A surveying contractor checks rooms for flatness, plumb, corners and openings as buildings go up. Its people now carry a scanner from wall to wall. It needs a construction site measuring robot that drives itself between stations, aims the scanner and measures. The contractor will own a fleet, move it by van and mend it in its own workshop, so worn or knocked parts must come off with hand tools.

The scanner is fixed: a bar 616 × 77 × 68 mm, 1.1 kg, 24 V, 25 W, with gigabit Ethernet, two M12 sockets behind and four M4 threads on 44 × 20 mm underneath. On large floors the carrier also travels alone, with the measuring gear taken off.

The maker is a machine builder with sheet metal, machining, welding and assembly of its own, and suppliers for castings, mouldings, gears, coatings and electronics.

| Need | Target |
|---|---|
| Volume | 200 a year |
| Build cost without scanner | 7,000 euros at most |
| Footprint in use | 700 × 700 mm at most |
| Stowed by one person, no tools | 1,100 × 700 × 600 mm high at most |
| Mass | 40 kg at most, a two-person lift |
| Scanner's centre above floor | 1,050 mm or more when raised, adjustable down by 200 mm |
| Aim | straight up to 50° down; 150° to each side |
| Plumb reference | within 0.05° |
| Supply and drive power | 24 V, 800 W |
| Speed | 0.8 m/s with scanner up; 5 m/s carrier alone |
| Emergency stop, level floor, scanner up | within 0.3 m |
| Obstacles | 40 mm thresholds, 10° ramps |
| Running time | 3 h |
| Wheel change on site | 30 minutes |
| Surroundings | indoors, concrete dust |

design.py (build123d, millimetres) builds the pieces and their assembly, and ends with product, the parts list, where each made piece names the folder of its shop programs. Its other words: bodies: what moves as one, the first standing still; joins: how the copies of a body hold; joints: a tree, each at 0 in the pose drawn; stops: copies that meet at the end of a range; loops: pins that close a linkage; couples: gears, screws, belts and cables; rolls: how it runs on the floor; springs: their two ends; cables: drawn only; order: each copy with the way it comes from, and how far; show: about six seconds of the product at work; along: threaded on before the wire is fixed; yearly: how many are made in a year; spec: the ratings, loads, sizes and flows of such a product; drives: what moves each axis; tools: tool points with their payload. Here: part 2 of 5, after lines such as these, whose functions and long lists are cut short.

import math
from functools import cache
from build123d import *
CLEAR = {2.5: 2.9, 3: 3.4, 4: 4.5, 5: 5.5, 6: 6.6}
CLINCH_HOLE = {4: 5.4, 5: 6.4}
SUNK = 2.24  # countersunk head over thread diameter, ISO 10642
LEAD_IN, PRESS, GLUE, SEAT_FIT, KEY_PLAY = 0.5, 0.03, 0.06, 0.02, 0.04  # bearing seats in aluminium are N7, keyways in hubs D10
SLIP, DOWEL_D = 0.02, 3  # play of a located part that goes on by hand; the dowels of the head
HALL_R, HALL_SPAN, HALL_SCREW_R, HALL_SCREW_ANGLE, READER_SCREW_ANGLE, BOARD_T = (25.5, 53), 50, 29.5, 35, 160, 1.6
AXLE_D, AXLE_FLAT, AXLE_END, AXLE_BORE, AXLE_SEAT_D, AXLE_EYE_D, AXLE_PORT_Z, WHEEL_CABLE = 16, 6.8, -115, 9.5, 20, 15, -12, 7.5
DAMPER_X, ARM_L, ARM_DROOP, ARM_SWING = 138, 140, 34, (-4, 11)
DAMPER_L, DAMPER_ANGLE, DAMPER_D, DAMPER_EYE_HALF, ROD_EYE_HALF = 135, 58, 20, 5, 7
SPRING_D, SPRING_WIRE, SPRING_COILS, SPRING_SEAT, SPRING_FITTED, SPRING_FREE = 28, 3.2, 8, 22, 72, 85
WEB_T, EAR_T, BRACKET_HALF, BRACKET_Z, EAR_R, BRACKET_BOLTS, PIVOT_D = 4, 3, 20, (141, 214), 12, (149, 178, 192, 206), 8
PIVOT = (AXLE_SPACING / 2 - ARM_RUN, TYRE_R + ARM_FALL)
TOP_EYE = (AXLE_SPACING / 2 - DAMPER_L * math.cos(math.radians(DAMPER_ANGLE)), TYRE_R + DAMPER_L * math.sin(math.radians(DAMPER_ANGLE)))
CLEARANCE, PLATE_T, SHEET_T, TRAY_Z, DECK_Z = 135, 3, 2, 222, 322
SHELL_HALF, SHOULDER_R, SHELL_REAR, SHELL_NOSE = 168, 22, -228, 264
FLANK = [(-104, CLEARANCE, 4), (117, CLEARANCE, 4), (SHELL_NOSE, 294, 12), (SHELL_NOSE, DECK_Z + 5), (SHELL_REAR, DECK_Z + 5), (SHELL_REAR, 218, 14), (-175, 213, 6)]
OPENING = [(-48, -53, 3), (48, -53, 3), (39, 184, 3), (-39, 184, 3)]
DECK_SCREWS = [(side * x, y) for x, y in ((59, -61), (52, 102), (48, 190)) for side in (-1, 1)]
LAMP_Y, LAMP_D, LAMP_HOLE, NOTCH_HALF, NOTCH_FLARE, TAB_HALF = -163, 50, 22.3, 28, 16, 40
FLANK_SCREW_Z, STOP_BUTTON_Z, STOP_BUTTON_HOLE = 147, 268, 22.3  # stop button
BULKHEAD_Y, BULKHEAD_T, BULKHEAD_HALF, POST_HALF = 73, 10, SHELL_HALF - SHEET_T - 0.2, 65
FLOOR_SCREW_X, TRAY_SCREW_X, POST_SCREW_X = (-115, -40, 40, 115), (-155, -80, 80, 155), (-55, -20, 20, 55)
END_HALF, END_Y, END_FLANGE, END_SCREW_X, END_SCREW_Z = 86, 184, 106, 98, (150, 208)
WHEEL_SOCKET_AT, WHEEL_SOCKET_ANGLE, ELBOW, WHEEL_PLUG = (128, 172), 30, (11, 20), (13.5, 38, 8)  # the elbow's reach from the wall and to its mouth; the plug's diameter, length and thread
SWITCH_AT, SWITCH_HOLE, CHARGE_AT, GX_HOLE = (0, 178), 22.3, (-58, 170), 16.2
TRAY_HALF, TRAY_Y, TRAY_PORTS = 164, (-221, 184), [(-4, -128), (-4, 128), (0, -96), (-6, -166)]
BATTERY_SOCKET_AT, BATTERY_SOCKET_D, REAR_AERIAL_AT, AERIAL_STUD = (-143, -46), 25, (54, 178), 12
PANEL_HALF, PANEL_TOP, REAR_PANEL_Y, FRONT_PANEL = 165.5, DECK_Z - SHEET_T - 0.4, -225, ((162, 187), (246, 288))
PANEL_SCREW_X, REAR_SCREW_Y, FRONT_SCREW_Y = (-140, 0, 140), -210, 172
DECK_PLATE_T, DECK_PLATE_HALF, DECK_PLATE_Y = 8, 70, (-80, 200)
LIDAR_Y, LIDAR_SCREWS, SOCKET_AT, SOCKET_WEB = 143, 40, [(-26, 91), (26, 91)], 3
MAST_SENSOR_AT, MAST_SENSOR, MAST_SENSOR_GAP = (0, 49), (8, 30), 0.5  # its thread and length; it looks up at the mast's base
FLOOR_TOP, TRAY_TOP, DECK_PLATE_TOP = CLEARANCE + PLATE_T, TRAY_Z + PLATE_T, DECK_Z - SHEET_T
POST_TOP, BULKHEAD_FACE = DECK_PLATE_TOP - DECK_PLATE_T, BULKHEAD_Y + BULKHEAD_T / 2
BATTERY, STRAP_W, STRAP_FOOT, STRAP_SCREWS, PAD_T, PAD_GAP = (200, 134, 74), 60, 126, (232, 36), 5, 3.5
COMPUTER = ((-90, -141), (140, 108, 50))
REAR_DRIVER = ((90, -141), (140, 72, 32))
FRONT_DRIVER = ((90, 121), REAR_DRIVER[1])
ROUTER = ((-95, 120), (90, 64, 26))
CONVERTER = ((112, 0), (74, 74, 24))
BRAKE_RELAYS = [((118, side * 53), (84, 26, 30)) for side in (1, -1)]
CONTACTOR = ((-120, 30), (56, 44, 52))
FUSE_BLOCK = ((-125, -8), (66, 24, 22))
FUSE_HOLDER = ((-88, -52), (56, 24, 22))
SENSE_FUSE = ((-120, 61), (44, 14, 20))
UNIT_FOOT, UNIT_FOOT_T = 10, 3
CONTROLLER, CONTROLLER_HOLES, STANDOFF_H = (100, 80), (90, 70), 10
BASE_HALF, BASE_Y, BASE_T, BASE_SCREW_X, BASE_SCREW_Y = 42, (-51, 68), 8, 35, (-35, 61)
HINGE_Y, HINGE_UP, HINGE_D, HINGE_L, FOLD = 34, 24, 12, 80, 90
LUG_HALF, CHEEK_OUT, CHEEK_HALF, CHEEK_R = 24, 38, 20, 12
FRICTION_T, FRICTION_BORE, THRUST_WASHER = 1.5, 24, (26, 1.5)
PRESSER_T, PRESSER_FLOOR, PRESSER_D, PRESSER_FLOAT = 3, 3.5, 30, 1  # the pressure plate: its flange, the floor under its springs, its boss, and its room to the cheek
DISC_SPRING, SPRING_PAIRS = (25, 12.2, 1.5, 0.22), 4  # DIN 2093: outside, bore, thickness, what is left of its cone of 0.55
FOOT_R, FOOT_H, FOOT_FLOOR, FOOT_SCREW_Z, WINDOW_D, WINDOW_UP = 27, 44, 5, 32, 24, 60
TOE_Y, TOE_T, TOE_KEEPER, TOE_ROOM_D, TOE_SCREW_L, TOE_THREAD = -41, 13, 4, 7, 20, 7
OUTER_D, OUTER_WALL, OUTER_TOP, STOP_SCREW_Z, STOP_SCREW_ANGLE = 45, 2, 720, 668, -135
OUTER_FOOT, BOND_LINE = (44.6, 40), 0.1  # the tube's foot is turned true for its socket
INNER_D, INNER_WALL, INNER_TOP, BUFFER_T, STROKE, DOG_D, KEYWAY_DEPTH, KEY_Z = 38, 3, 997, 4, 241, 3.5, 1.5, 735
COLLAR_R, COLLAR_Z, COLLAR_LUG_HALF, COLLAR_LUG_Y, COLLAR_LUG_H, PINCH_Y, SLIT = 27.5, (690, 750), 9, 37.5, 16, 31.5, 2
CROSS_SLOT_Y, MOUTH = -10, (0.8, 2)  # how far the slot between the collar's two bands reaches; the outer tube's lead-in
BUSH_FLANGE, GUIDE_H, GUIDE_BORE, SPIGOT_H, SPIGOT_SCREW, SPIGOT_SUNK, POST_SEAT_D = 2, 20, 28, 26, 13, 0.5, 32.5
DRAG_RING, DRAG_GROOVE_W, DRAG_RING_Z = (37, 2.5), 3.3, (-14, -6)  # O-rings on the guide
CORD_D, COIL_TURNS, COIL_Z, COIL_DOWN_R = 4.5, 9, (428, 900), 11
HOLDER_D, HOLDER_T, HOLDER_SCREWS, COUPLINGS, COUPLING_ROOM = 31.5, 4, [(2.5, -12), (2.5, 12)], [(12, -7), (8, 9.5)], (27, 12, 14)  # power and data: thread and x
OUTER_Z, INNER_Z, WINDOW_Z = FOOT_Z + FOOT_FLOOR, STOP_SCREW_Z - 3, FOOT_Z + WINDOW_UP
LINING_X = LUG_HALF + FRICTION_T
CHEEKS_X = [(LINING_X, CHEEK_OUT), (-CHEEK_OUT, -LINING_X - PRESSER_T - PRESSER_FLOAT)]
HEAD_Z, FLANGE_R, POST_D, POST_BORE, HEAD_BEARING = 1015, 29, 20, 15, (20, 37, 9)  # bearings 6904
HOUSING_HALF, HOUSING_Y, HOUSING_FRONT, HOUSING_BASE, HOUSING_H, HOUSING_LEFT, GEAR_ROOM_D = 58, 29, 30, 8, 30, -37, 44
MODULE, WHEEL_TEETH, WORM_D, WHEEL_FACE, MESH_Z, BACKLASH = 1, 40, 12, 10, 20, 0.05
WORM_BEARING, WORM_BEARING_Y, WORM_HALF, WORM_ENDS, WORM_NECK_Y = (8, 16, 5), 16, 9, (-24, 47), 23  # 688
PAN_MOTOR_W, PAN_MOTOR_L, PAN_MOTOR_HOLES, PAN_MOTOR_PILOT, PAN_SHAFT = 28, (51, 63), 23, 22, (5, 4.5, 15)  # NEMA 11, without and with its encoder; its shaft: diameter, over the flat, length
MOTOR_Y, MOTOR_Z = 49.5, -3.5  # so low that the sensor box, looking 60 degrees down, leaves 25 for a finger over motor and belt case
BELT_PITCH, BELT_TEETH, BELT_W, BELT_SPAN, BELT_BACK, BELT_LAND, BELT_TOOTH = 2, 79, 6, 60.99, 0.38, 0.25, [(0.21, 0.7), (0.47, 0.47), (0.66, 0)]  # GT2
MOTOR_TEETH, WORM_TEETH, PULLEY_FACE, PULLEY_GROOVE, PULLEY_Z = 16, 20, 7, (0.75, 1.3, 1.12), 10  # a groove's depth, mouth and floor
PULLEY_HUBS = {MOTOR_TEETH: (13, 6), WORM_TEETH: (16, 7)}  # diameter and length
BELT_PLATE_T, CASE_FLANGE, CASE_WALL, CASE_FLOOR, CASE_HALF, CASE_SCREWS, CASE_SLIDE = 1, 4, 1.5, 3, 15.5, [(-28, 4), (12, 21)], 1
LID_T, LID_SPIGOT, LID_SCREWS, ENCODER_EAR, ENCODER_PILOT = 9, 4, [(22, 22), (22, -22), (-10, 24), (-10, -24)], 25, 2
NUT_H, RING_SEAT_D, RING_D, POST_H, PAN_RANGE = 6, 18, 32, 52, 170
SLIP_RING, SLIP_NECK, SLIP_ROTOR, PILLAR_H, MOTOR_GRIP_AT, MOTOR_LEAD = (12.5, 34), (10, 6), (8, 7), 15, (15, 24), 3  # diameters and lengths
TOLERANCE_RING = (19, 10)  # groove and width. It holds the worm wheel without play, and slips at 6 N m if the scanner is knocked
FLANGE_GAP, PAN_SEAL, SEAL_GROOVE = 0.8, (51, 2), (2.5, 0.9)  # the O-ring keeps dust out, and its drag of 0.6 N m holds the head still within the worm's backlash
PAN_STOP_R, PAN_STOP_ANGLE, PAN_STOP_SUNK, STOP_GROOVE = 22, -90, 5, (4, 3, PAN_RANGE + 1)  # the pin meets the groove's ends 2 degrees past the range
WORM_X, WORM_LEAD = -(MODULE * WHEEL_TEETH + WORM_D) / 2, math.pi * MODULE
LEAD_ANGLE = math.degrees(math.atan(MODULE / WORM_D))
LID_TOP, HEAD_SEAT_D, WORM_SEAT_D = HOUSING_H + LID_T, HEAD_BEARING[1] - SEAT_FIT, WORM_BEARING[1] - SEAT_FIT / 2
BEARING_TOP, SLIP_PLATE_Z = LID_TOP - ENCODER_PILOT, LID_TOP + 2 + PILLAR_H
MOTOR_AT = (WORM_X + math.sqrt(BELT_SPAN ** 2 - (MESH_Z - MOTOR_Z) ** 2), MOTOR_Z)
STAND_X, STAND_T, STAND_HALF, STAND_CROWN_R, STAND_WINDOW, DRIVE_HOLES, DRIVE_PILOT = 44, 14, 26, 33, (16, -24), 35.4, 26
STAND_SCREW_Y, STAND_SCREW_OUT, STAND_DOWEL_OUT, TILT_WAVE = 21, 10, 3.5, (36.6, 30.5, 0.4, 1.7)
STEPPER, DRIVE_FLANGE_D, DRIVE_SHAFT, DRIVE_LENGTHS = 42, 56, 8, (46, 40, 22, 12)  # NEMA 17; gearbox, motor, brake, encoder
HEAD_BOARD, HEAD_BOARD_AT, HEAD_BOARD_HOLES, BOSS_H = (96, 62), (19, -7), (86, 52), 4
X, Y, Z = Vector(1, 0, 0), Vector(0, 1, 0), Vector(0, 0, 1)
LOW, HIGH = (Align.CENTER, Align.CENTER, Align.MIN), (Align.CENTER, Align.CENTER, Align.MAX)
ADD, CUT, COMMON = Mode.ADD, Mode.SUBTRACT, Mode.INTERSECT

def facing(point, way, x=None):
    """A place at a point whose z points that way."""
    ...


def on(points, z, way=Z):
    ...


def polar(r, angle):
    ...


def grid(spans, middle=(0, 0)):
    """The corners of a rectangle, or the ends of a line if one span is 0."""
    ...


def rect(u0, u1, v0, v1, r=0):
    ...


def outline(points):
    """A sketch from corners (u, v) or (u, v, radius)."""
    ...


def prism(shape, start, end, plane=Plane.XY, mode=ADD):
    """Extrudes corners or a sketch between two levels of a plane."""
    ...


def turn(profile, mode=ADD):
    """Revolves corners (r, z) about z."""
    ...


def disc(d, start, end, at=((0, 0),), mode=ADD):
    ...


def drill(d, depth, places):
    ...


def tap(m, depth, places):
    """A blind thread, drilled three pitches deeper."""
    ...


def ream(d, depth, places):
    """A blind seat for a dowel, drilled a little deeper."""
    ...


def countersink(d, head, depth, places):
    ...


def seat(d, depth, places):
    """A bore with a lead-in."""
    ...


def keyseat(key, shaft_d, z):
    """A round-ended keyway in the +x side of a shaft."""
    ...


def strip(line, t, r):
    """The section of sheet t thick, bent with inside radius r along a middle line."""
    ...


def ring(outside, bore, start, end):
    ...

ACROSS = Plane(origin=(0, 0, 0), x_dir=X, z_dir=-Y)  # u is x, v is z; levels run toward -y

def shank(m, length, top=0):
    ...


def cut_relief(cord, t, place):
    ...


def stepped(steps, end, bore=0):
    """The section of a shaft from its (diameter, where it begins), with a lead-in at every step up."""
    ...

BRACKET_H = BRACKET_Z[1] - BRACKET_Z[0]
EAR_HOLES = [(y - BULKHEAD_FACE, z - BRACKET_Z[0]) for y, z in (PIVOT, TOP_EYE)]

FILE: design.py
@cache
def make_bracket_ear():
    """x runs out from the bulkhead, y up; two ears are welded to each web."""
    pivot, eye = EAR_HOLES
    reach = eye[0] + EAR_R
    with BuildPart() as part:
        prism([(WEB_T, 0), (pivot[0] + 4, 0, 8), (pivot[0] + EAR_R + 4, pivot[1] + 2, 10), (reach, eye[1] - 7, 10), (reach, BRACKET_H, 12), (WEB_T, BRACKET_H)], 0, EAR_T)
        disc(PIVOT_D, 0, EAR_T, EAR_HOLES, CUT)
    return part.part


def damper_span(swing):
    """How far the axle lies ahead of and below the damper's upper eye."""
    run, fall = polar(ARM_L, ARM_DROOP - swing)
    return PIVOT[0] + run - TOP_EYE[0], TOP_EYE[1] - PIVOT[1] + fall


DAMPER_STROKE = tuple(DAMPER_L - math.hypot(*damper_span(swing)) for swing in ARM_SWING)
DAMPER_SWING = tuple(DAMPER_ANGLE - math.degrees(math.atan2(*damper_span(swing)[::-1])) for swing in ARM_SWING)
PISTON_Z, PISTON_H = 70, 8


@cache
def make_damper_body():
    """z runs from the axle's eye to the upper eye."""
    mouth, neck = PISTON_Z + DAMPER_STROKE[0] - 10, DAMPER_L - 14
    with BuildPart() as part:
        turn([(0, mouth), (DAMPER_D / 2 - 1, mouth), (DAMPER_D / 2, mouth + 1), (DAMPER_D / 2, neck - 2), (DAMPER_D / 2 - 2, neck), (0, neck)])
        prism(rect(-8, 8, neck - 4, DAMPER_L + 8, 7), -DAMPER_EYE_HALF, DAMPER_EYE_HALF, Plane.YZ)
        drill(PIVOT_D + 0.05, 2 * DAMPER_EYE_HALF, [facing((DAMPER_EYE_HALF, 0, DAMPER_L), X)])
        disc(8.1, mouth, PISTON_Z, mode=CUT)
        disc(16.1, PISTON_Z + DAMPER_STROKE[0], PISTON_Z + PISTON_H + DAMPER_STROKE[1], mode=CUT)  # the piston meets both ends
    return part.part


@cache
def make_damper_rod():
    with BuildPart() as part:
        turn([(0, 8), (7, 8), (7, SPRING_SEAT - 7), (SPRING_D / 2 + 0.5, SPRING_SEAT - 2), (SPRING_D / 2 + 0.5, SPRING_SEAT), (10.5, SPRING_SEAT), (10.5, SPRING_SEAT + 3), (4, SPRING_SEAT + 3),
              (4, PISTON_Z), (8, PISTON_Z), (8, PISTON_Z + PISTON_H), (0, PISTON_Z + PISTON_H)])
        prism(rect(-13, 13, -17, 13, 11), -ROD_EYE_HALF, ROD_EYE_HALF, Plane.YZ)
        drill(AXLE_EYE_D + 0.03, 2 * ROD_EYE_HALF, [facing(X * ROD_EYE_HALF, X)])
    return part.part


@cache
def make_damper_spring():
    return ring(SPRING_D, SPRING_D - 2 * SPRING_WIRE, 0, SPRING_FITTED)


@cache
def make_preload_nut():
    with BuildPart() as part:
        disc(SPRING_D + 2, 0, 7)
        disc(DAMPER_D, 0, 7, mode=CUT)
        disc(4, 2, 7, [polar(SPRING_D / 2 + 1, 60 * k) for k in range(6)], CUT)
    return part.part


SPACER_L = BRACKET_HALF - EAR_T - DAMPER_EYE_HALF - 0.25
SPACER_PROFILE = stepped([(13, 0)], SPACER_L, PIVOT_D + 0.2)


@cache
def make_eye_spacer():
    with BuildPart() as part:
        turn(SPACER_PROFILE)
    return part.part


# ======== Frame and shell

def unit_feet(size, middle=(0, 0)):
    """Long units stand on four corners, short ones on two."""
    return grid((size[0] - UNIT_FOOT, size[1] - UNIT_FOOT), middle)[::1 if size[0] > 100 else 3]


FLOOR_HOLES = [(x, side * BULKHEAD_Y) for side in (-1, 1) for x in FLOOR_SCREW_X]
TRAY_HOLES = [(x, side * BULKHEAD_Y) for side in (-1, 1) for x in TRAY_SCREW_X]
POST_HOLES = [(x, side * BULKHEAD_Y) for side in (-1, 1) for x in POST_SCREW_X]
PANEL_HOLES = [(x, y) for y in (REAR_SCREW_Y, FRONT_SCREW_Y) for x in PANEL_SCREW_X]
UNITS = [COMPUTER, REAR_DRIVER, FRONT_DRIVER, ROUTER, CONVERTER, CONTACTOR, FUSE_BLOCK, FUSE_HOLDER, SENSE_FUSE, *BRAKE_RELAYS]
UNIT_HOLES = [hole for middle, size in UNITS for hole in unit_feet(size, middle)]
LIDAR_HOLES = grid((LIDAR_SCREWS, LIDAR_SCREWS))
BASE_HOLES, BASE_DOWELS = [(side * BASE_SCREW_X, y) for side in (-1, 1) for y in BASE_SCREW_Y], grid((2 * BASE_SCREW_X, 0))


@cache
def make_shell():
    """z = 0 at the lower edge of the flanks."""
    mid, top = SHELL_HALF - SHEET_T / 2, DECK_Z - CLEARANCE
    notch = [(-NOTCH_HALF - 2 * NOTCH_FLARE, SHELL_REAR - 5), (NOTCH_HALF + 2 * NOTCH_FLARE, SHELL_REAR - 5), (NOTCH_HALF + 2 * NOTCH_FLARE, SHELL_REAR), (NOTCH_HALF, SHELL_REAR, NOTCH_FLARE), (NOTCH_HALF, LAMP_Y),
             (-NOTCH_HALF, LAMP_Y), (-NOTCH_HALF, SHELL_REAR, NOTCH_FLARE), (-NOTCH_HALF - 2 * NOTCH_FLARE, SHELL_REAR)]
    with BuildPart() as part:
        prism(strip([(-mid, -1), (-mid, top - SHEET_T / 2), (mid, top - SHEET_T / 2), (mid, -1)], SHEET_T, SHOULDER_R - SHEET_T), -SHELL_NOSE - 1, -SHELL_REAR + 1, ACROSS)
        prism([(y, z - CLEARANCE, *r) for y, z, *r in FLANK], -SHELL_HALF, SHELL_HALF, Plane.YZ, COMMON)
        for cut in (OPENING, notch):
            prism(cut, top - SHEET_T, top, mode=CUT)
        drill(2 * NOTCH_HALF, SHEET_T, on([(0, LAMP_Y)], top))
        drill(CLEAR[4], SHEET_T, on(DECK_SCREWS, top) + [facing((x, y, FLANK_SCREW_Z - CLEARANCE), (x, 0, 0), Y) for x, y in grid((2 * SHELL_HALF, 2 * BULKHEAD_Y))])
        drill(STOP_BUTTON_HOLE, SHEET_T, [facing((SHELL_HALF, 0, STOP_BUTTON_Z - CLEARANCE), X)])
    return part.part


@cache
def make_floor():
    quarter = [(BULKHEAD_HALF - 0.8, BULKHEAD_FACE, 3), (END_HALF, BULKHEAD_FACE, 3), (END_HALF, END_Y, 4)]
    half = quarter + [(-x, y, r) for x, y, r in quarter[::-1]]
    with BuildPart() as part:
        prism(half + [(-x, -y, r) for x, y, r in half], 0, PLATE_T)
        disc(CLEAR[5], 0, PLATE_T, FLOOR_HOLES + grid(STRAP_SCREWS), CUT)
    return part.part


@cache
def make_bulkhead():
    """x across, y up from the floor, z through the plate from its middle."""
    shelf, top, half = TRAY_Z - FLOOR_TOP, POST_TOP - FLOOR_TOP, BULKHEAD_T / 2
    with BuildPart() as part:
        prism([(-BULKHEAD_HALF, 0), (BULKHEAD_HALF, 0), (BULKHEAD_HALF, shelf), (POST_HALF, shelf), (POST_HALF, top), (-POST_HALF, top), (-POST_HALF, shelf), (-BULKHEAD_HALF, shelf)], -half, half)
        for window in (rect(-72, -8, 20, shelf - 12, 10), rect(8, 72, 20, shelf - 12, 10), rect(-44, 44, shelf + 12, top - 22, 12)):
            prism(window, -half, half, mode=CUT)
        disc(6, -half, half, [(side * DAMPER_X, z - FLOOR_TOP) for side in (-1, 1) for z in BRACKET_BOLTS], CUT)
        disc(4, -half, half, [(side * END_SCREW_X, z - FLOOR_TOP) for side in (-1, 1) for z in END_SCREW_Z], CUT)
        tap(5, 11, [facing((x, 0, 0), -Y) for x in FLOOR_SCREW_X] + [facing((x, shelf, 0), Y) for x in TRAY_SCREW_X] + [facing((x, top, 0), Y) for x in POST_SCREW_X])
        tap(4, 10, [facing((side * BULKHEAD_HALF, FLANK_SCREW_Z - FLOOR_TOP, 0), X * side) for side in (-1, 1)])
    return part.part


@cache
def make_end_wall(rear):
    """Its flanges lie on y = 0; the rear one carries the main switch, the charging socket and an aerial."""
    mid, deep, t = END_HALF - SHEET_T / 2, END_Y - BULKHEAD_FACE, SHEET_T / 2
    with BuildPart() as part:
        prism(strip([(-END_FLANGE, t), (-mid, t), (-mid, deep - t), (mid, deep - t), (mid, t), (END_FLANGE, t)], SHEET_T, SHEET_T), 0, TRAY_Z - FLOOR_TOP - 0.3)
        drill(CLEAR[4], SHEET_T, [facing((side * END_SCREW_X, SHEET_T, z - FLOOR_TOP), Y) for side in (-1, 1) for z in END_SCREW_Z])
        drill(GX_HOLE, SHEET_T, [facing((side * END_HALF, WHEEL_SOCKET_AT[0] - BULKHEAD_FACE, WHEEL_SOCKET_AT[1] - FLOOR_TOP), X * side) for side in (-1, 1)])
        if rear:
            for (x, z), d in ((SWITCH_AT, SWITCH_HOLE), (CHARGE_AT, GX_HOLE), (REAR_AERIAL_AT, AERIAL_STUD + 0.5)):
                drill(d, SHEET_T, [facing((-x, deep, z - FLOOR_TOP), Y)])
    return part.part


def make_front_wall():
    return make_end_wall(False)


def make_rear_wall():
    return make_end_wall(True)


@cache
def make_electronics_tray():
    with BuildPart() as part:
        prism(rect(-TRAY_HALF, TRAY_HALF, *TRAY_Y, 5), 0, PLATE_T)
        for y in (-BULKHEAD_Y, BULKHEAD_Y):
            prism(rect(-POST_HALF - 1, POST_HALF + 1, y - BULKHEAD_T / 2 - 0.5, y + BULKHEAD_T / 2 + 0.5, 1), 0, PLATE_T, mode=CUT)
        for d, holes in ((CLEAR[5], TRAY_HOLES), (CLEAR[4], PANEL_HOLES), (CLINCH_HOLE[4], UNIT_HOLES), (4.2, grid(CONTROLLER_HOLES)), (20, TRAY_PORTS), (BATTERY_SOCKET_D + 0.3, [BATTERY_SOCKET_AT])):
            disc(d, 0, PLATE_T, holes, CUT)
    return part.part


PANEL_FACE = [(-PANEL_HALF, -1), (PANEL_HALF, -1), (PANEL_HALF, PANEL_TOP - TRAY_TOP, SHOULDER_R - SHEET_T), (-PANEL_HALF, PANEL_TOP - TRAY_TOP, SHOULDER_R - SHEET_T)]


@cache
def make_rear_panel():
    """z = 0 on the tray; the lamp stands on its tab."""
    t, tab = SHEET_T / 2, DECK_PLATE_TOP - TRAY_TOP
    with BuildPart() as part:
        prism(strip([(REAR_SCREW_Y + 10, t), (REAR_PANEL_Y, t), (REAR_PANEL_Y, tab)], SHEET_T, SHEET_T), -PANEL_HALF, PANEL_HALF, Plane.YZ)
        prism(PANEL_FACE, 0, -SHELL_REAR, ACROSS, COMMON)
        prism(rect(-TAB_HALF - SHEET_T, TAB_HALF + SHEET_T, tab - 3 * SHEET_T, tab), 0, -SHELL_REAR, ACROSS, CUT)  # bend relief
        prism(strip([(REAR_PANEL_Y, tab - 4 * SHEET_T), (REAR_PANEL_Y, tab - t), (LAMP_Y + NOTCH_HALF + 6, tab - t)], SHEET_T, SHEET_T), -TAB_HALF, TAB_HALF, Plane.YZ)
        drill(LAMP_HOLE, SHEET_T, on([(0, LAMP_Y)], tab))
        disc(CLINCH_HOLE[4], 0, SHEET_T, [(x, REAR_SCREW_Y) for x in PANEL_SCREW_X], CUT)
    return part.part


def front_aerial():
    """The middle of the front panel's slope, looking out; z = 0 on the tray."""
    (_, toe), (nose, knee) = FRONT_PANEL
    low, high = Vector(0, toe, SHEET_T / 2), Vector(0, nose, knee - TRAY_TOP)
    return facing((low + high) / 2, (high - low).cross(X)) * Pos(0, 0, SHEET_T / 2)


@cache
def make_front_panel():
    (heel, toe), (nose, knee) = FRONT_PANEL
    with BuildPart() as part:
        prism(strip([(heel, SHEET_T / 2), (toe, SHEET_T / 2), (nose, knee - TRAY_TOP), (nose, DECK_Z - TRAY_TOP)], SHEET_T, SHEET_T), -PANEL_HALF, PANEL_HALF, Plane.YZ)
        prism(PANEL_FACE, -SHELL_NOSE, 0, ACROSS, COMMON)
        disc(CLINCH_HOLE[4], 0, SHEET_T, [(x, FRONT_SCREW_Y) for x in PANEL_SCREW_X], CUT)
        drill(AERIAL_STUD + 0.5, SHEET_T, [front_aerial()])
    return part.part


@cache
def make_deck_plate():
    with BuildPart() as part:
        prism(rect(-DECK_PLATE_HALF, DECK_PLATE_HALF, *DECK_PLATE_Y, 6), 0, DECK_PLATE_T)
        countersink(CLEAR[5], SUNK * 5, DECK_PLATE_T, on(POST_HOLES, DECK_PLATE_T))
        for d, holes in ((4, DECK_SCREWS), (6, BASE_HOLES), (5 - SEAT_FIT, BASE_DOWELS), (GX_HOLE, SOCKET_AT), (12, [(0, LIDAR_Y)]), (MAST_SENSOR[0], [MAST_SENSOR_AT]), (CLEAR[3], [(x, y + LIDAR_Y) for x, y in LIDAR_HOLES])):
            disc(d, 0, DECK_PLATE_T, holes, CUT)
        disc(22, 0, DECK_PLATE_T - SOCKET_WEB, SOCKET_AT, CUT)
    return part.part


@cache
def make_battery_strap():
    t, leg, top = SHEET_T / 2, BATTERY[0] / 2 + SHEET_T, BATTERY[2] + PAD_GAP + SHEET_T / 2
    with BuildPart() as part:
        prism(strip([(-STRAP_FOOT, t), (-leg, t), (-leg, top), (leg, top), (leg, t), (STRAP_FOOT, t)], SHEET_T, SHEET_T), -STRAP_W / 2, STRAP_W / 2, ACROSS)
        disc(CLINCH_HOLE[5], 0, SHEET_T, grid(STRAP_SCREWS), CUT)
    return part.part


@cache
def make_battery_pad():  # drawn free; the strap squeezes it by 30%
    with BuildPart() as part:
        prism(rect(6 - BATTERY[0] / 2, BATTERY[0] / 2 - 6, -STRAP_W / 2, STRAP_W / 2, 3), 0, PAD_T)
    return part.part


# ======== Electrics

@cache
def make_battery():
    with BuildPart() as part:
        Box(*BATTERY, align=LOW)
        fillet(part.edges(), 3)
    return part.part


@cache
def make_unit(size, fins=0, tapped=None):
    """A cased unit with cooling fins and rows of sockets. It has feet in its corners, or tapped holes underneath."""
    length, width, high = size
    with BuildPart() as part:
        prism(rect(-length / 2, length / 2, -width / 2, width / 2, 3), 0, high)
        if fins:
            with Locations((0, 0, high)):
                with GridLocations(length / (fins + 2), 0, fins, 1):
                    Box(0.6 * length / (fins + 2), width, 0.25 * high, align=HIGH, mode=CUT)
        with Locations((0, 0, 0.45 * high)):
            with GridLocations(length / 4, width, 3, 2):
                Box(length / 6, 6, 0.3 * high, mode=CUT)
            with GridLocations(length, 0, 2, 1):
                Box(6, 0.6 * width, 0.3 * high, mode=CUT)
        if tapped:
            drill(4, 8, on(grid(tapped), 0, -Z))
        else:
            with Locations(*on(unit_feet(size), UNIT_FOOT_T)):
                Box(UNIT_FOOT, UNIT_FOOT, high, align=LOW, mode=CUT)
            disc(CLEAR[4], 0, UNIT_FOOT_T, unit_feet(size), CUT)
    return part.part


def make_board(size, spans):
    with BuildPart() as part:
        prism(rect(-size[0] / 2, size[0] / 2, -size[1] / 2, size[1] / 2), 0, BOARD_T)
        disc(3.2, 0, BOARD_T, grid(spans), CUT)
    return part.part


@cache
def make_controller_board():
    return make_board(CONTROLLER, CONTROLLER_HOLES)


@cache
def make_head_board():
    return make_board(HEAD_BOARD, HEAD_BOARD_HOLES)


@cache
def make_lidar():
    with BuildPart() as part:
        turn([(0, 0), (38, 0), (38, 15, 2), (35.5, 19), (34, 19), (34, 21), (35, 21), (34.5, 39, 4), (0, 39)])
        drill(3, 7, on(LIDAR_HOLES, 0, -Z))
        disc(10, 0, 6, mode=CUT)
    return part.part


@cache
def make_lamp_base():
    with BuildPart() as part:
        turn([(0, -20), (11, -20), (11, 0), (LAMP_D / 2, 0), (LAMP_D / 2, 11), (0, 11)])
    return part.part


@cache
def make_lamp_dome():
    with BuildPart() as part:
        turn([(0, 11), (LAMP_D / 2 - 0.5, 11), (LAMP_D / 2 - 0.5, 32, 15), (0, 32)])
        disc(17, 31, 32, mode=CUT)  # the dish in its crown
    return part.part


@cache
def make_stop_body():  # 22 mm emergency stop
    with BuildPart() as part:
        turn([(0, -13), (11, -13), (11, 0), (14.75, 0), (14.75, 11, 1.2), (0, 11)])
    return part.part


@cache
def make_stop_head():
    with BuildPart() as part:
        turn([(0, 11), (9, 11), (9, 20), (15, 20, 1.5), (15, 39, 9), (0, 39)])
    return part.part


@cache
def make_stop_contacts():
    with BuildPart() as part:
        prism(rect(-14.75, 14.75, -14.75, 14.75, 2), -19, -13)
        prism(rect(-19, 19, -10, 10), -47, -19)
    return part.part


@cache
def make_main_switch():
    with BuildPart() as part:
        turn([(0, -42), (10, -42), (10, -14), (11, -14), (11, 0), (19, 0), (19, 5, 2), (12, 5), (12, 9), (0, 9)])
        prism(rect(-4, 4, -18, 18, 3), 6, 20)
    return part.part


# ======== Mast

@cache
def make_mast_base():
    cheek = rect(HINGE_Y - CHEEK_HALF, HINGE_Y + CHEEK_HALF, 0, BASE_T + HINGE_UP + CHEEK_HALF)
    with BuildPart() as part:
        prism(rect(-BASE_HALF, BASE_HALF, *BASE_Y, 6), 0, BASE_T)
        for start, end in CHEEKS_X:
            prism(cheek[:2] + [(y, z, CHEEK_R) for y, z, _ in cheek[2:]], start, end, Plane.YZ)
        for d, side in ((HINGE_D + SLIP, 1), (PRESSER_D, -1)):
            drill(d, CHEEK_OUT, [facing((side * CHEEK_OUT, HINGE_Y, BASE_T + HINGE_UP), X * side)])
        for d, holes in ((CLEAR[6], BASE_HOLES), (5 + SLIP, BASE_DOWELS), (6, [(0, TOE_Y)])):
            disc(d, 0, BASE_T, holes, CUT)
    return part.part


@cache
def make_thrust_washer():
    return ring(THRUST_WASHER[0], DISC_SPRING[1], 0, THRUST_WASHER[1])


@cache
def make_friction_washer():  # bonded on the lug
    return ring(2 * CHEEK_HALF, FRICTION_BORE, 0, FRICTION_T)


PRESSER_H, SPRING_ROOM_D = CHEEK_OUT - LINING_X, DISC_SPRING[0] + 0.5


@cache
def make_pressure_plate():
    """Its boss slides in the left cheek and holds the springs. Its foot, toward +y, stands on the base and keeps it from turning."""
    foot = HINGE_UP - 0.1
    with BuildPart() as part:
        prism([(-CHEEK_HALF, -CHEEK_HALF, CHEEK_R), (CHEEK_HALF, -CHEEK_HALF, CHEEK_R), (CHEEK_HALF, foot, 1), (-CHEEK_HALF, foot, 1)], 0, PRESSER_T)
        disc(PRESSER_D - 0.08, 0, PRESSER_H)
        disc(SPRING_ROOM_D, PRESSER_FLOOR, PRESSER_H, mode=CUT)
        disc(HINGE_D + SLIP, 0, PRESSER_FLOOR, mode=CUT)
    return part.part


def blended(sketch, radius):
    """The sketch with its inside corners rounded, as an end mill leaves them."""
    with BuildSketch() as result:
        add(sketch)
        face = result.faces()[0]
        inside = [v for v in result.vertices() if sum(face.is_inside(Vector(v) + Vector(*polar(0.2, 45 * k + 10))) for k in range(8)) > 4]
        fillet(inside, radius)
    return result.sketch


def eared(r, ears, radius=5.5):
    """A circle with ears, blended into it."""
    with BuildSketch() as sketch:
        Circle(r)
        for ear in ears:
            add(outline(ear))
    return blended(sketch.sketch, radius)


@cache
def make_mast_foot():
    heel = HINGE_Y + HINGE_UP  # lies on the base when the mast is folded, up to 20 ahead of the pin
    chin, nose = HINGE_UP - CHEEK_HALF, HINGE_Y + CHEEK_HALF
    with BuildPart() as part:
        disc(2 * FOOT_R, 0, FOOT_H)
        prism(eared(FOOT_R, [rect(-11, 11, TOE_Y - 10, 0, 8)]), 0, TOE_T)
        prism(eared(FOOT_R, [rect(-LUG_HALF, LUG_HALF, 0, HINGE_Y)]), chin, HINGE_UP)
        prism([(HINGE_Y, chin), (nose, chin, CHEEK_R), (nose, HINGE_UP), (HINGE_Y, HINGE_UP)], -LUG_HALF, LUG_HALF, Plane.YZ)
        prism(eared(FOOT_R, [rect(-LUG_HALF, LUG_HALF, 0, heel, 1)]), HINGE_UP, FOOT_H)
        seat(OUTER_FOOT[0] + 2 * BOND_LINE, FOOT_H - FOOT_FLOOR, on([(0, 0)], FOOT_H))
        disc(6, 0, TOE_T, [(0, TOE_Y)], CUT)
        disc(TOE_ROOM_D, 0, TOE_T - TOE_KEEPER, [(0, TOE_Y)], CUT)  # the screw's thread withdraws into this room, and the thread above it keeps the screw
        drill(HINGE_D + SLIP, 2 * LUG_HALF, [facing((LUG_HALF, HINGE_Y, HINGE_UP), X)])
        drill(4, FOOT_R, [radial(FOOT_R, angle, FOOT_SCREW_Z) for angle in (0, 180)])  # two screws peg the bonded tube
    return part.part

OUTER_BORE_R, OUTER_L = OUTER_D / 2 - OUTER_WALL, OUTER_TOP - OUTER_Z
OUTER_MOUTH = [(OUTER_BORE_R + MOUTH[0], OUTER_L), (OUTER_BORE_R, OUTER_L - MOUTH[1])]
OUTER_SPIGOT = [(OUTER_FOOT[0] / 2 - LEAD_IN, 0), (OUTER_FOOT[0] / 2, LEAD_IN), (OUTER_FOOT[0] / 2, OUTER_FOOT[1]), (OUTER_D / 2, OUTER_FOOT[1] + 1)]


@cache
def make_outer_tube():
    with BuildPart() as part:
        turn([(OUTER_BORE_R, 0)] + OUTER_SPIGOT + [(OUTER_D / 2, OUTER_L)] + OUTER_MOUTH)
        drill(WINDOW_D, OUTER_D / 2, [radial(OUTER_D / 2, 90, WINDOW_Z - OUTER_Z)])  # passes the cords with their plugs and coils
        drill(4, OUTER_D / 2, [radial(OUTER_D / 2, STOP_SCREW_ANGLE, STOP_SCREW_Z - OUTER_Z)])
        drill(CLEAR[4], OUTER_D / 2, [radial(OUTER_D / 2, angle, FOOT_SCREW_Z - FOOT_FLOOR) for angle in (0, 180)])
    return part.part


@cache
def make_foot_bush():
    """A slit grommet that is put round both cords, drawn as it lies on the tube's wall."""
    def layer(d, inner, outer):
        with BuildPart() as piece:
            turn(rect(inner, outer, -d, d))
            with Locations(radial(0, 90, 0)):
                Cylinder(d / 2, OUTER_D, align=LOW, mode=COMMON)
        return piece.part

    layers = [layer(WINDOW_D + 3, OUTER_BORE_R - 1.5, OUTER_BORE_R), layer(WINDOW_D, OUTER_BORE_R, OUTER_D / 2), layer(WINDOW_D + 6, OUTER_D / 2, OUTER_D / 2 + 2)]
    with BuildPart() as part:
        for piece in layers:
            add(piece)
        drill(2 * CORD_D + 1, OUTER_D, [radial(OUTER_D, 90, 0)])
        prism(rect(-0.15, 0.15, 0, OUTER_D), -WINDOW_D, 0, mode=CUT)
    return part.part


def radial(r, angle, z):
    return facing((*polar(r, angle), z), (*polar(1, angle), 0), Z)


SPIGOT_SCREW_R, KEYWAY_W, INNER_L = INNER_D / 2 - SPIGOT_SUNK, DOG_D + 0.2, INNER_TOP - INNER_Z
SPIGOT_ANGLES, GUIDE_ANGLES = (45, 135, 225, 315), (90, 270)
KEYWAY_Z = (KEY_Z - DOG_D / 2 - INNER_Z, KEY_Z + STROKE + 4 - INNER_Z)
POST_SEAT = [(POST_SEAT_D / 2 + LEAD_IN, INNER_L), (POST_SEAT_D / 2, INNER_L - LEAD_IN), (POST_SEAT_D / 2, INNER_L - SPIGOT_H - 2), (INNER_D / 2 - INNER_WALL, INNER_L - SPIGOT_H - 3)]


@cache
def make_inner_tube():
    with BuildPart() as part:
        turn([(INNER_D / 2 - INNER_WALL, 0), (INNER_D / 2, 0), (INNER_D / 2, INNER_L)] + POST_SEAT)
        keyseat((KEYWAY_W, KEYWAY_Z[1] - KEYWAY_Z[0], KEYWAY_DEPTH), INNER_D, sum(KEYWAY_Z) / 2)
        countersink(CLEAR[3], SUNK * 3 + 2 * SPIGOT_SUNK, INNER_D / 2, [radial(INNER_D / 2, angle, INNER_L - SPIGOT_SCREW) for angle in SPIGOT_ANGLES])
        drill(4, INNER_D / 2, [radial(INNER_D / 2, angle, SPIGOT_SCREW) for angle in GUIDE_ANGLES])
    return part.part


@cache
def make_mast_buffer():  # keeps the head's flange off the collar
    return ring(2 * FLANGE_R - 2, INNER_D - 0.5, -BUFFER_T, 0)


@cache
def make_coupling_holder():
    """It is screwed under the pan post, so both couplings come out of the tube with the head."""
    with BuildPart() as part:
        disc(HOLDER_D, 0, HOLDER_T)
        disc(CLEAR[3], 0, HOLDER_T, HOLDER_SCREWS, CUT)
        for m, x in COUPLINGS:
            disc(m, 0, HOLDER_T, [(x, 0)], CUT)
    return part.part


SPIGOT_D = INNER_D - 2 * INNER_WALL - 0.25  # the bore is as drawn by the tube mill
GUIDE_PROFILE = stepped([(2 * OUTER_BORE_R - 0.3, -GUIDE_H), (SPIGOT_D, 0)], SPIGOT_H, GUIDE_BORE)
GUIDE_MOUTHS, GUIDE_PEG_D = (2.5, 0.8), 4.2  # the mouths below and above
DRAG_GROOVES = [(DRAG_RING[0], z - DRAG_GROOVE_W / 2, z + DRAG_GROOVE_W / 2) for z in DRAG_RING_Z]
BUSH_PROFILE = stepped([(OUTER_D - 0.05, 0), (2 * COLLAR_R - 4, COLLAR_Z[1] - OUTER_TOP)], COLLAR_Z[1] - OUTER_TOP + BUSH_FLANGE, INNER_D + 0.1)


@cache
def make_mast_guide():
    """The coiled cords, 26.5 across when the mast is down, slide through its bore."""
    with BuildPart() as part:
        turn(GUIDE_PROFILE)
        for mouth, place in zip(GUIDE_MOUTHS, on([(0, 0)], -GUIDE_H, -Z) + on([(0, 0)], SPIGOT_H)):
            countersink(GUIDE_BORE, GUIDE_BORE + 2 * mouth, GUIDE_H, [place])
        for groove, start, end in DRAG_GROOVES:
            turn(rect(groove / 2, OUTER_D, start, end), CUT)
        drill(GUIDE_PEG_D, SPIGOT_D, [radial(SPIGOT_D / 2, GUIDE_ANGLES[0], SPIGOT_SCREW)])  # pegged by two set screws
    return part.part


@cache
def make_mast_bush():
    with BuildPart() as part:
        turn(BUSH_PROFILE)
        prism(rect(-SLIT / 2, SLIT / 2, 0, OUTER_D), 0, OUTER_D, mode=CUT)
        drill(CLEAR[5], OUTER_D / 2, [radial(OUTER_D / 2, 0, KEY_Z - OUTER_TOP)])
    return part.part


COLLAR_H, CROSS_SLOT_Z = COLLAR_Z[1] - COLLAR_Z[0], OUTER_TOP - COLLAR_Z[0]
PINCH_Z = (COLLAR_LUG_H / 2, COLLAR_H - COLLAR_LUG_H / 2)


@cache
def make_mast_collar():
    with BuildPart() as part:
        prism(eared(COLLAR_R, [rect(-COLLAR_LUG_HALF, COLLAR_LUG_HALF, 0, COLLAR_LUG_Y, 2)], 8.5), 0, COLLAR_H)
        prism(rect(-COLLAR_R, COLLAR_R, COLLAR_R + 0.5, 2 * COLLAR_R), COLLAR_LUG_H, COLLAR_H - COLLAR_LUG_H, mode=CUT)
        seat(OUTER_D, COLLAR_H, [facing(Z * COLLAR_H, Z), facing((0, 0, 0), -Z)])
        prism(rect(-SLIT / 2, SLIT / 2, 0, 2 * COLLAR_R), 0, COLLAR_H, mode=CUT)
        prism(rect(-COLLAR_R, COLLAR_R, CROSS_SLOT_Y, 2 * COLLAR_R), CROSS_SLOT_Z, CROSS_SLOT_Z + SLIT, mode=CUT)  # frees the lever's band from the one that grips the outer tube
        for z in PINCH_Z:
            drill(5, 2 * COLLAR_R, [facing((0, PINCH_Y, z), X)])
            drill(CLEAR[5], COLLAR_R, [facing((COLLAR_R, PINCH_Y, z), X)])
            drill(10.5, COLLAR_R - COLLAR_LUG_HALF, [facing((COLLAR_R, PINCH_Y, z), X)])  # spot face
        drill(5, COLLAR_R, [radial(COLLAR_R, 0, KEY_Z - COLLAR_Z[0])])
    return part.part


@cache
def make_clamp_lever():  # M5 x 16, lever 45
    with BuildPart() as part:
        turn(shank(5, 16) + [(5, 0), (5, 4), (7, 4), (7, 20, 3), (0, 20)])
        prism([(0, 10), (45, 24, 2), (45, 30, 2), (0, 19)], -4, 4, ACROSS)
    return part.part


# ======== Pan

FLANGE_Z = INNER_TOP - HEAD_Z
POST_FOOT, POST_THREAD = FLANGE_Z - SPIGOT_H, (BEARING_TOP - 1, BEARING_TOP + NUT_H + 1)  # M20 x 1
POST_PROFILE = stepped([(POST_SEAT_D - PRESS, POST_FOOT), (2 * FLANGE_R, FLANGE_Z), (24, -FLANGE_GAP), (POST_D, 0), (RING_SEAT_D - SLIP, POST_THREAD[1])], POST_H, POST_BORE)
POST_GROOVE = (TOLERANCE_RING[0], MESH_Z - TOLERANCE_RING[1] / 2 - 0.1, MESH_Z + TOLERANCE_RING[1] / 2 + 0.1)
PAN_STOP = facing((*polar(PAN_STOP_R, PAN_STOP_ANGLE), -FLANGE_GAP), Z)


@cache
def make_pan_post():
    with BuildSketch() as room:
        SlotOverall(*COUPLING_ROOM[:2])
    with BuildPart() as part:
        turn(POST_PROFILE)
        seat(POST_BORE, SPIGOT_H, on([(0, 0)], POST_H) + on([(0, 0)], POST_FOOT, -Z))  # the slip ring hangs in the bore
        prism(room.sketch, POST_FOOT, POST_FOOT + COUPLING_ROOM[2], mode=CUT)  # for the couplings' backs
        tap(3, 7, on(HOLDER_SCREWS, POST_FOOT, -Z))
        turn(rect(POST_GROOVE[0] / 2, POST_D, *POST_GROOVE[1:]), CUT)
        ream(DOWEL_D - SEAT_FIT, PAN_STOP_SUNK, [PAN_STOP])
        drill(3, POST_SEAT_D / 2, [radial(POST_SEAT_D / 2, angle, FLANGE_Z - SPIGOT_SCREW) for angle in SPIGOT_ANGLES])
    return part.part


@cache
def make_tolerance_ring():
    """A split strip whose waves press into the wheel's bore."""
    groove, width = TOLERANCE_RING
    with BuildPart() as part:
        disc(groove + 0.4, -width / 2, width / 2)
        disc(1.6, 1.5 - width / 2, width / 2 - 1.5, [polar(POST_D / 2 - 0.75, 18 * k + 9) for k in range(20)])
        disc(groove, -width / 2, width / 2, mode=CUT)
        prism(rect(0, POST_D, -0.5, 0.5), -width / 2, width / 2, mode=CUT)
    return part.part


WHEEL_TIP_D = MODULE * (WHEEL_TEETH + 2)
WHEEL_HUB = (HEAD_BEARING[2] - MESH_Z, BEARING_TOP - HEAD_BEARING[2] - MESH_Z - 0.2)  # short of the upper bearing, so that the post's nut sets the preload
WHEEL_BLANK = [(POST_D / 2 + 0.01, WHEEL_HUB[0]), (12.6, WHEEL_HUB[0]), (12.6, WHEEL_HUB[0] + 1), (14.5, WHEEL_HUB[0] + 1), (14.5, -WHEEL_FACE / 2), (WHEEL_TIP_D / 2, -WHEEL_FACE / 2), (WHEEL_TIP_D / 2, WHEEL_FACE / 2),
               (14.5, WHEEL_FACE / 2), (14.5, WHEEL_HUB[1] - 1), (12.6, WHEEL_HUB[1] - 1), (12.6, WHEEL_HUB[1]), (POST_D / 2 + 0.01, WHEEL_HUB[1])]


@cache
def make_worm_wheel():
    """Hobbed at the worm's lead angle and run in with it. It has no throat"""
    pitch_r = MODULE * WHEEL_TEETH / 2
    base_r, involute = pitch_r * math.cos(math.radians(20)), lambda a: math.tan(a) - a
    half = lambda r: math.degrees((WORM_LEAD - 2 * BACKLASH) / (4 * pitch_r) + involute(math.radians(20)) - involute(math.acos(min(base_r / r, 1))))
    radii, step = (pitch_r - 1.25 * MODULE, pitch_r, WHEEL_TIP_D / 2), 360 / WHEEL_TEETH
    twist = math.degrees(WHEEL_FACE * math.tan(math.radians(LEAD_ANGLE)) / pitch_r)
    edges = []
    for k in range(WHEEL_TEETH):
        up, down, after = ([(*polar(r, k * step - twist / 2 + shift + side * half(r)), -WHEEL_FACE / 2) for r in radii] for shift, side in ((0, -1), (0, 1), (step, -1)))
        edges += [Edge.make_three_point_arc(*up), Edge.make_line(up[2], down[2]), Edge.make_three_point_arc(*down[::-1]), Edge.make_line(down[0], after[0])]
    with BuildPart() as part:
        add(Solid.extrude_linear_with_rotation(Face(Wire(edges)), (0, 0, 0), (0, 0, WHEEL_FACE), twist))
        turn([p for p in WHEEL_BLANK if p[0] < pitch_r])
        seat(2 * WHEEL_BLANK[0][0], WHEEL_HUB[1] - WHEEL_HUB[0], on([(0, 0)], WHEEL_HUB[0], -Z))
    return part.part


WORM_TIP_R, WORM_ROOT_R = WORM_D / 2 + MODULE, WORM_D / 2 - 1.25 * MODULE
WORM_GAP = lambda r: WORM_LEAD / 2 + BACKLASH + (2 * r - WORM_D) * math.tan(math.radians(20))
WORM_JOURNAL = WORM_BEARING[0] + 0.009  # m5
WORM_PROFILE = stepped([(WORM_JOURNAL, WORM_ENDS[0]), (2 * WORM_ROOT_R - 0.2, -WORM_BEARING_Y), (2 * WORM_TIP_R, -WORM_HALF), (2 * WORM_ROOT_R - 0.2, WORM_HALF), (WORM_JOURNAL, WORM_BEARING_Y),
                        (PAN_SHAFT[0] - 0.01, WORM_NECK_Y)], WORM_ENDS[1])
PULLEY_FLAT, WORM_FLAT_Y = PAN_SHAFT[1] - PAN_SHAFT[0] / 2, WORM_ENDS[1] - PULLEY_HUBS[WORM_TEETH][1]
WORM_CLIP_Y = WORM_BEARING_Y + WORM_BEARING[2]
WORM_CLIP = (16.8, 1.1)  # groove for DIN 472 16 x 1


@cache
def make_worm():
    over = WORM_TIP_R + 0.2
    section = Plane.XZ * outline([(WORM_ROOT_R, -WORM_GAP(WORM_ROOT_R) / 2), (over, -WORM_GAP(over) / 2), (over, WORM_GAP(over) / 2), (WORM_ROOT_R, WORM_GAP(WORM_ROOT_R) / 2)])
    groove = Solid.sweep(section.face(), Wire([Edge.make_helix(WORM_LEAD, WORM_LEAD, WORM_D / 2)]), is_frenet=True)
    with BuildPart() as part:
        turn(WORM_PROFILE)
        prism(rect(PULLEY_FLAT, WORM_D, -WORM_D, WORM_D), WORM_FLAT_Y, WORM_ENDS[1], mode=CUT)  # for the pulley's set screw
        for k in range(-5, 5):
            add(Pos(0, 0, k * WORM_LEAD) * groove, mode=CUT)
    return part.part


STAND_HOLES, STAND_DOWELS = (grid((2 * (STAND_X + out), 2 * STAND_SCREW_Y)) for out in (STAND_SCREW_OUT, STAND_DOWEL_OUT))
MOTOR_HOLES = grid((PAN_MOTOR_HOLES, PAN_MOTOR_HOLES))
SHOULDER_D = 32  # clears the inner ring of a head bearing
PAN_SEAL_R = sum(PAN_SEAL) / 2


@cache
def make_pan_housing():
    width, depth, reach = STOP_GROOVE
    with BuildSketch() as track:
        SlotArc(Edge.make_three_point_arc(*[polar(PAN_STOP_R, PAN_STOP_ANGLE + side * reach) for side in (-1, 0, 1)]), width)
    with BuildPart() as part:
        prism(rect(-HOUSING_HALF, HOUSING_HALF, -HOUSING_Y, HOUSING_FRONT, 3), 0, HOUSING_BASE)
        prism([(HOUSING_LEFT, -HOUSING_Y), (HOUSING_Y, -HOUSING_Y, 5), (HOUSING_Y, HOUSING_FRONT, 5), (HOUSING_LEFT, HOUSING_FRONT)], 0, HOUSING_H)
        seat(HEAD_SEAT_D, HEAD_BEARING[2], on([(0, 0)], 0, -Z))
        disc(SHOULDER_D, 0, HOUSING_H, mode=CUT)
        seat(GEAR_ROOM_D, HOUSING_H - HEAD_BEARING[2] - 3, on([(0, 0)], HOUSING_H))
        seat(WORM_SEAT_D, HOUSING_FRONT + HOUSING_Y, [facing((WORM_X, HOUSING_FRONT, MESH_Z), Y), facing((WORM_X, -HOUSING_Y, MESH_Z), -Y)])
        drill(*WORM_CLIP, [facing((WORM_X, side * WORM_CLIP_Y, MESH_Z), Y * -side) for side in (1, -1)])
        tap(3, 7.5, [facing((x, HOUSING_FRONT, z), Y) for x, z in CASE_SCREWS])
        tap(3, 8, on(LID_SCREWS, HOUSING_H))
        disc(CLEAR[4], 0, HOUSING_BASE, STAND_HOLES, CUT)
        disc(DOWEL_D + SLIP, 0, HOUSING_BASE, STAND_DOWELS, CUT)
        prism(track.sketch, 0, depth, mode=CUT)
        turn(rect(PAN_SEAL_R - SEAL_GROOVE[0] / 2, PAN_SEAL_R + SEAL_GROOVE[0] / 2, 0, SEAL_GROOVE[1]), CUT)
    return part.part


ENCODER_HOLES = grid((2 * ENCODER_EAR, 0))


@cache
def make_pan_lid():
    with BuildPart() as part:
        prism(rect(-HOUSING_Y, HOUSING_Y, -HOUSING_Y, HOUSING_Y, 5), 0, LID_T)
        disc(GEAR_ROOM_D - 0.05, -LID_SPIGOT, 0)
        seat(HEAD_SEAT_D, HEAD_BEARING[2] + ENCODER_PILOT, on([(0, 0)], LID_T))  # one bore centres the bearing and the encoder
        disc(SHOULDER_D, -LID_SPIGOT, LID_T, mode=CUT)
        countersink(CLEAR[3], SUNK * 3, LID_T, on(LID_SCREWS, LID_T))
        disc(3, 0, LID_T, ENCODER_HOLES, CUT)
    return part.part


@cache
def make_post_nut():  # KM4, M20 x 1; set to a light preload and held by threadlocker
    with BuildPart() as part:
        turn([(POST_D / 2, 0), (12.6, 0), (16, 2), (16, NUT_H), (POST_D / 2, NUT_H)])
        with PolarLocations(16, 4):
            Box(4, 4, NUT_H, align=LOW, mode=CUT)
    return part.part


@cache
def make_worm_plug():
    with BuildPart() as part:
        turn([(0, -3.5), (7.6, -3.5), (8, -3), (8, 0), (8.8, 0), (8.8, 1), (0, 1)])
    return part.part


ENCODER_H, RING_H = POST_H - LID_TOP + 3, POST_H - POST_THREAD[1]
RING_SCREW = radial(RING_D / 2, -90, RING_H / 2)


@cache
def make_pan_encoder():
    with BuildPart() as part:
        with BuildSketch():
            SlotCenterToCenter(2 * ENCODER_EAR, 8)
        extrude(amount=2)
        disc(42, 0, ENCODER_H)
        disc(HEAD_SEAT_D - SLIP, LEAD_IN - ENCODER_PILOT, 0)
        disc(RING_D + 2, -ENCODER_PILOT, ENCODER_H - 2, mode=CUT)
        disc(RING_SEAT_D, 0, ENCODER_H, mode=CUT)
        disc(CLEAR[3], 0, 2, ENCODER_HOLES, CUT)
    return part.part


@cache
def make_pan_encoder_ring():
    """A set screw holds it on the post's shoulder, clear of the nut."""
    with BuildPart() as part:
        add(ring(RING_D, RING_SEAT_D, 0, RING_H))
        drill(3, RING_D / 2, [RING_SCREW])
    return part.part


@cache
def make_slip_ring():
    """The case, which hangs by its neck from a panel whose underside lies on z = 0."""
    with BuildPart() as part:
        disc(SLIP_RING[0], -SLIP_RING[1], 0)
        disc(SLIP_NECK[0], 0, SLIP_NECK[1])
        disc(SLIP_ROTOR[0] + 0.1, -SLIP_RING[1], -4, mode=CUT)
        disc(SLIP_ROTOR[0] + 2.1, -SLIP_RING[1] + 3, -7, mode=CUT)
    return part.part


@cache
def make_slip_ring_rotor():
    with BuildPart() as part:
        disc(SLIP_ROTOR[0], -SLIP_RING[1] - SLIP_ROTOR[1], -4.1)
        disc(SLIP_ROTOR[0] + 2, -SLIP_RING[1] + 3.1, -7.1)  # the rings
    return part.part


@cache
def make_slip_ring_bush():
    """It holds the rotor still in the post without forcing it in line; drawn as it is before both squeeze it."""
    inner, outer = SLIP_ROTOR[0] / 2 - 0.1, POST_BORE / 2 + 0.25
    with BuildPart() as part:
        turn([(inner, 0), (outer, 0), (outer, -5), (outer - 0.6, -6), (inner, -6)])
    return part.part


@cache
def make_slip_ring_plate():
    """Its tongue grips the pan motor's lead close to the tilt axis."""
    end, (x, y) = ENCODER_EAR + 4, MOTOR_GRIP_AT
    with BuildPart() as part:
        prism([(-end, -4, 3), (0, -10, 20), (end, -4, 3), (end, 4, 3), (x + 7.5, 6, 3), (x + 7.5, y + 7.5, 7), (x - 7.5, y + 7.5, 7), (x - 7.5, 9, 3), (-9, 9, 10), (-end, 4, 3)], 0, SHEET_T)
        disc(SLIP_NECK[0] + 0.2, 0, SHEET_T, mode=CUT)
        disc(CLEAR[3], 0, SHEET_T, ENCODER_HOLES, CUT)
        cut_relief(MOTOR_LEAD, SHEET_T, Pos(x, y, SHEET_T))
    return part.part


def stepper_outline(size=STEPPER, corner=4):
    a, b = size / 2, size / 2 - corner
    return [(a, -b), (a, b), (b, a), (-b, a), (-a, b), (-a, -b), (-b, -a), (b, -a)]


@cache
def make_pan_motor():
    """The flange lies on z = 0, the body and its encoder cap below."""
    body, length = PAN_MOTOR_L
    with BuildPart() as part:
        prism(stepper_outline(PAN_MOTOR_W, 2), -body, 0)
        prism(stepper_outline(PAN_MOTOR_W - 1, 2), -length, -body)
        disc(PAN_MOTOR_PILOT, 0, 2)
        disc(PAN_SHAFT[0] + 0.2, -body - 5, 2, mode=CUT)
        disc(15.4, 9.5 - body, -9.5, mode=CUT)
        drill(2.5, 4, on(MOTOR_HOLES, 0))
    return part.part


@cache
def make_pan_rotor():
    d, _, length = PAN_SHAFT
    with BuildPart() as part:
        disc(d - 0.01, -PAN_MOTOR_L[0] - 4, length)
        prism(rect(PULLEY_FLAT, d, -d, d), 3, length, mode=CUT)
        disc(15, 10 - PAN_MOTOR_L[0], -10)
    return part.part


# The belt drive is seen from behind: x across, y up from the housing's underside, z back from the motor's flange. All
WORM_AT, CASE_DEPTH = (WORM_X, MESH_Z), MOTOR_Y - HOUSING_FRONT - BELT_PLATE_T
BELT_ANGLE = math.degrees(math.atan2(MESH_Z - MOTOR_Z, WORM_X - MOTOR_AT[0]))
MOTOR_PITCH_R, WORM_PITCH_R = (teeth * BELT_PITCH / (2 * math.pi) for teeth in (MOTOR_TEETH, WORM_TEETH))
BELT_SLANT = math.asin((WORM_PITCH_R - MOTOR_PITCH_R) / BELT_SPAN)
BELT_RUN, WORM_WRAP = BELT_SPAN * math.cos(BELT_SLANT), WORM_PITCH_R * (math.pi + 2 * BELT_SLANT)
BELT_LANE_W = PULLEY_HUBS[WORM_TEETH][0] + 1
CASE_BLOCK = rect(MOTOR_AT[0] - CASE_HALF, MOTOR_AT[0] + CASE_HALF, MOTOR_Z - CASE_HALF, MOTOR_Z + CASE_HALF, 4)
CASE_OUTLINE = [(HOUSING_LEFT, 0, 4), (-10, 0, 10), *CASE_BLOCK[:3], (CASE_SCREWS[1][0], HOUSING_H, 10), (HOUSING_LEFT, HOUSING_H, 9)]
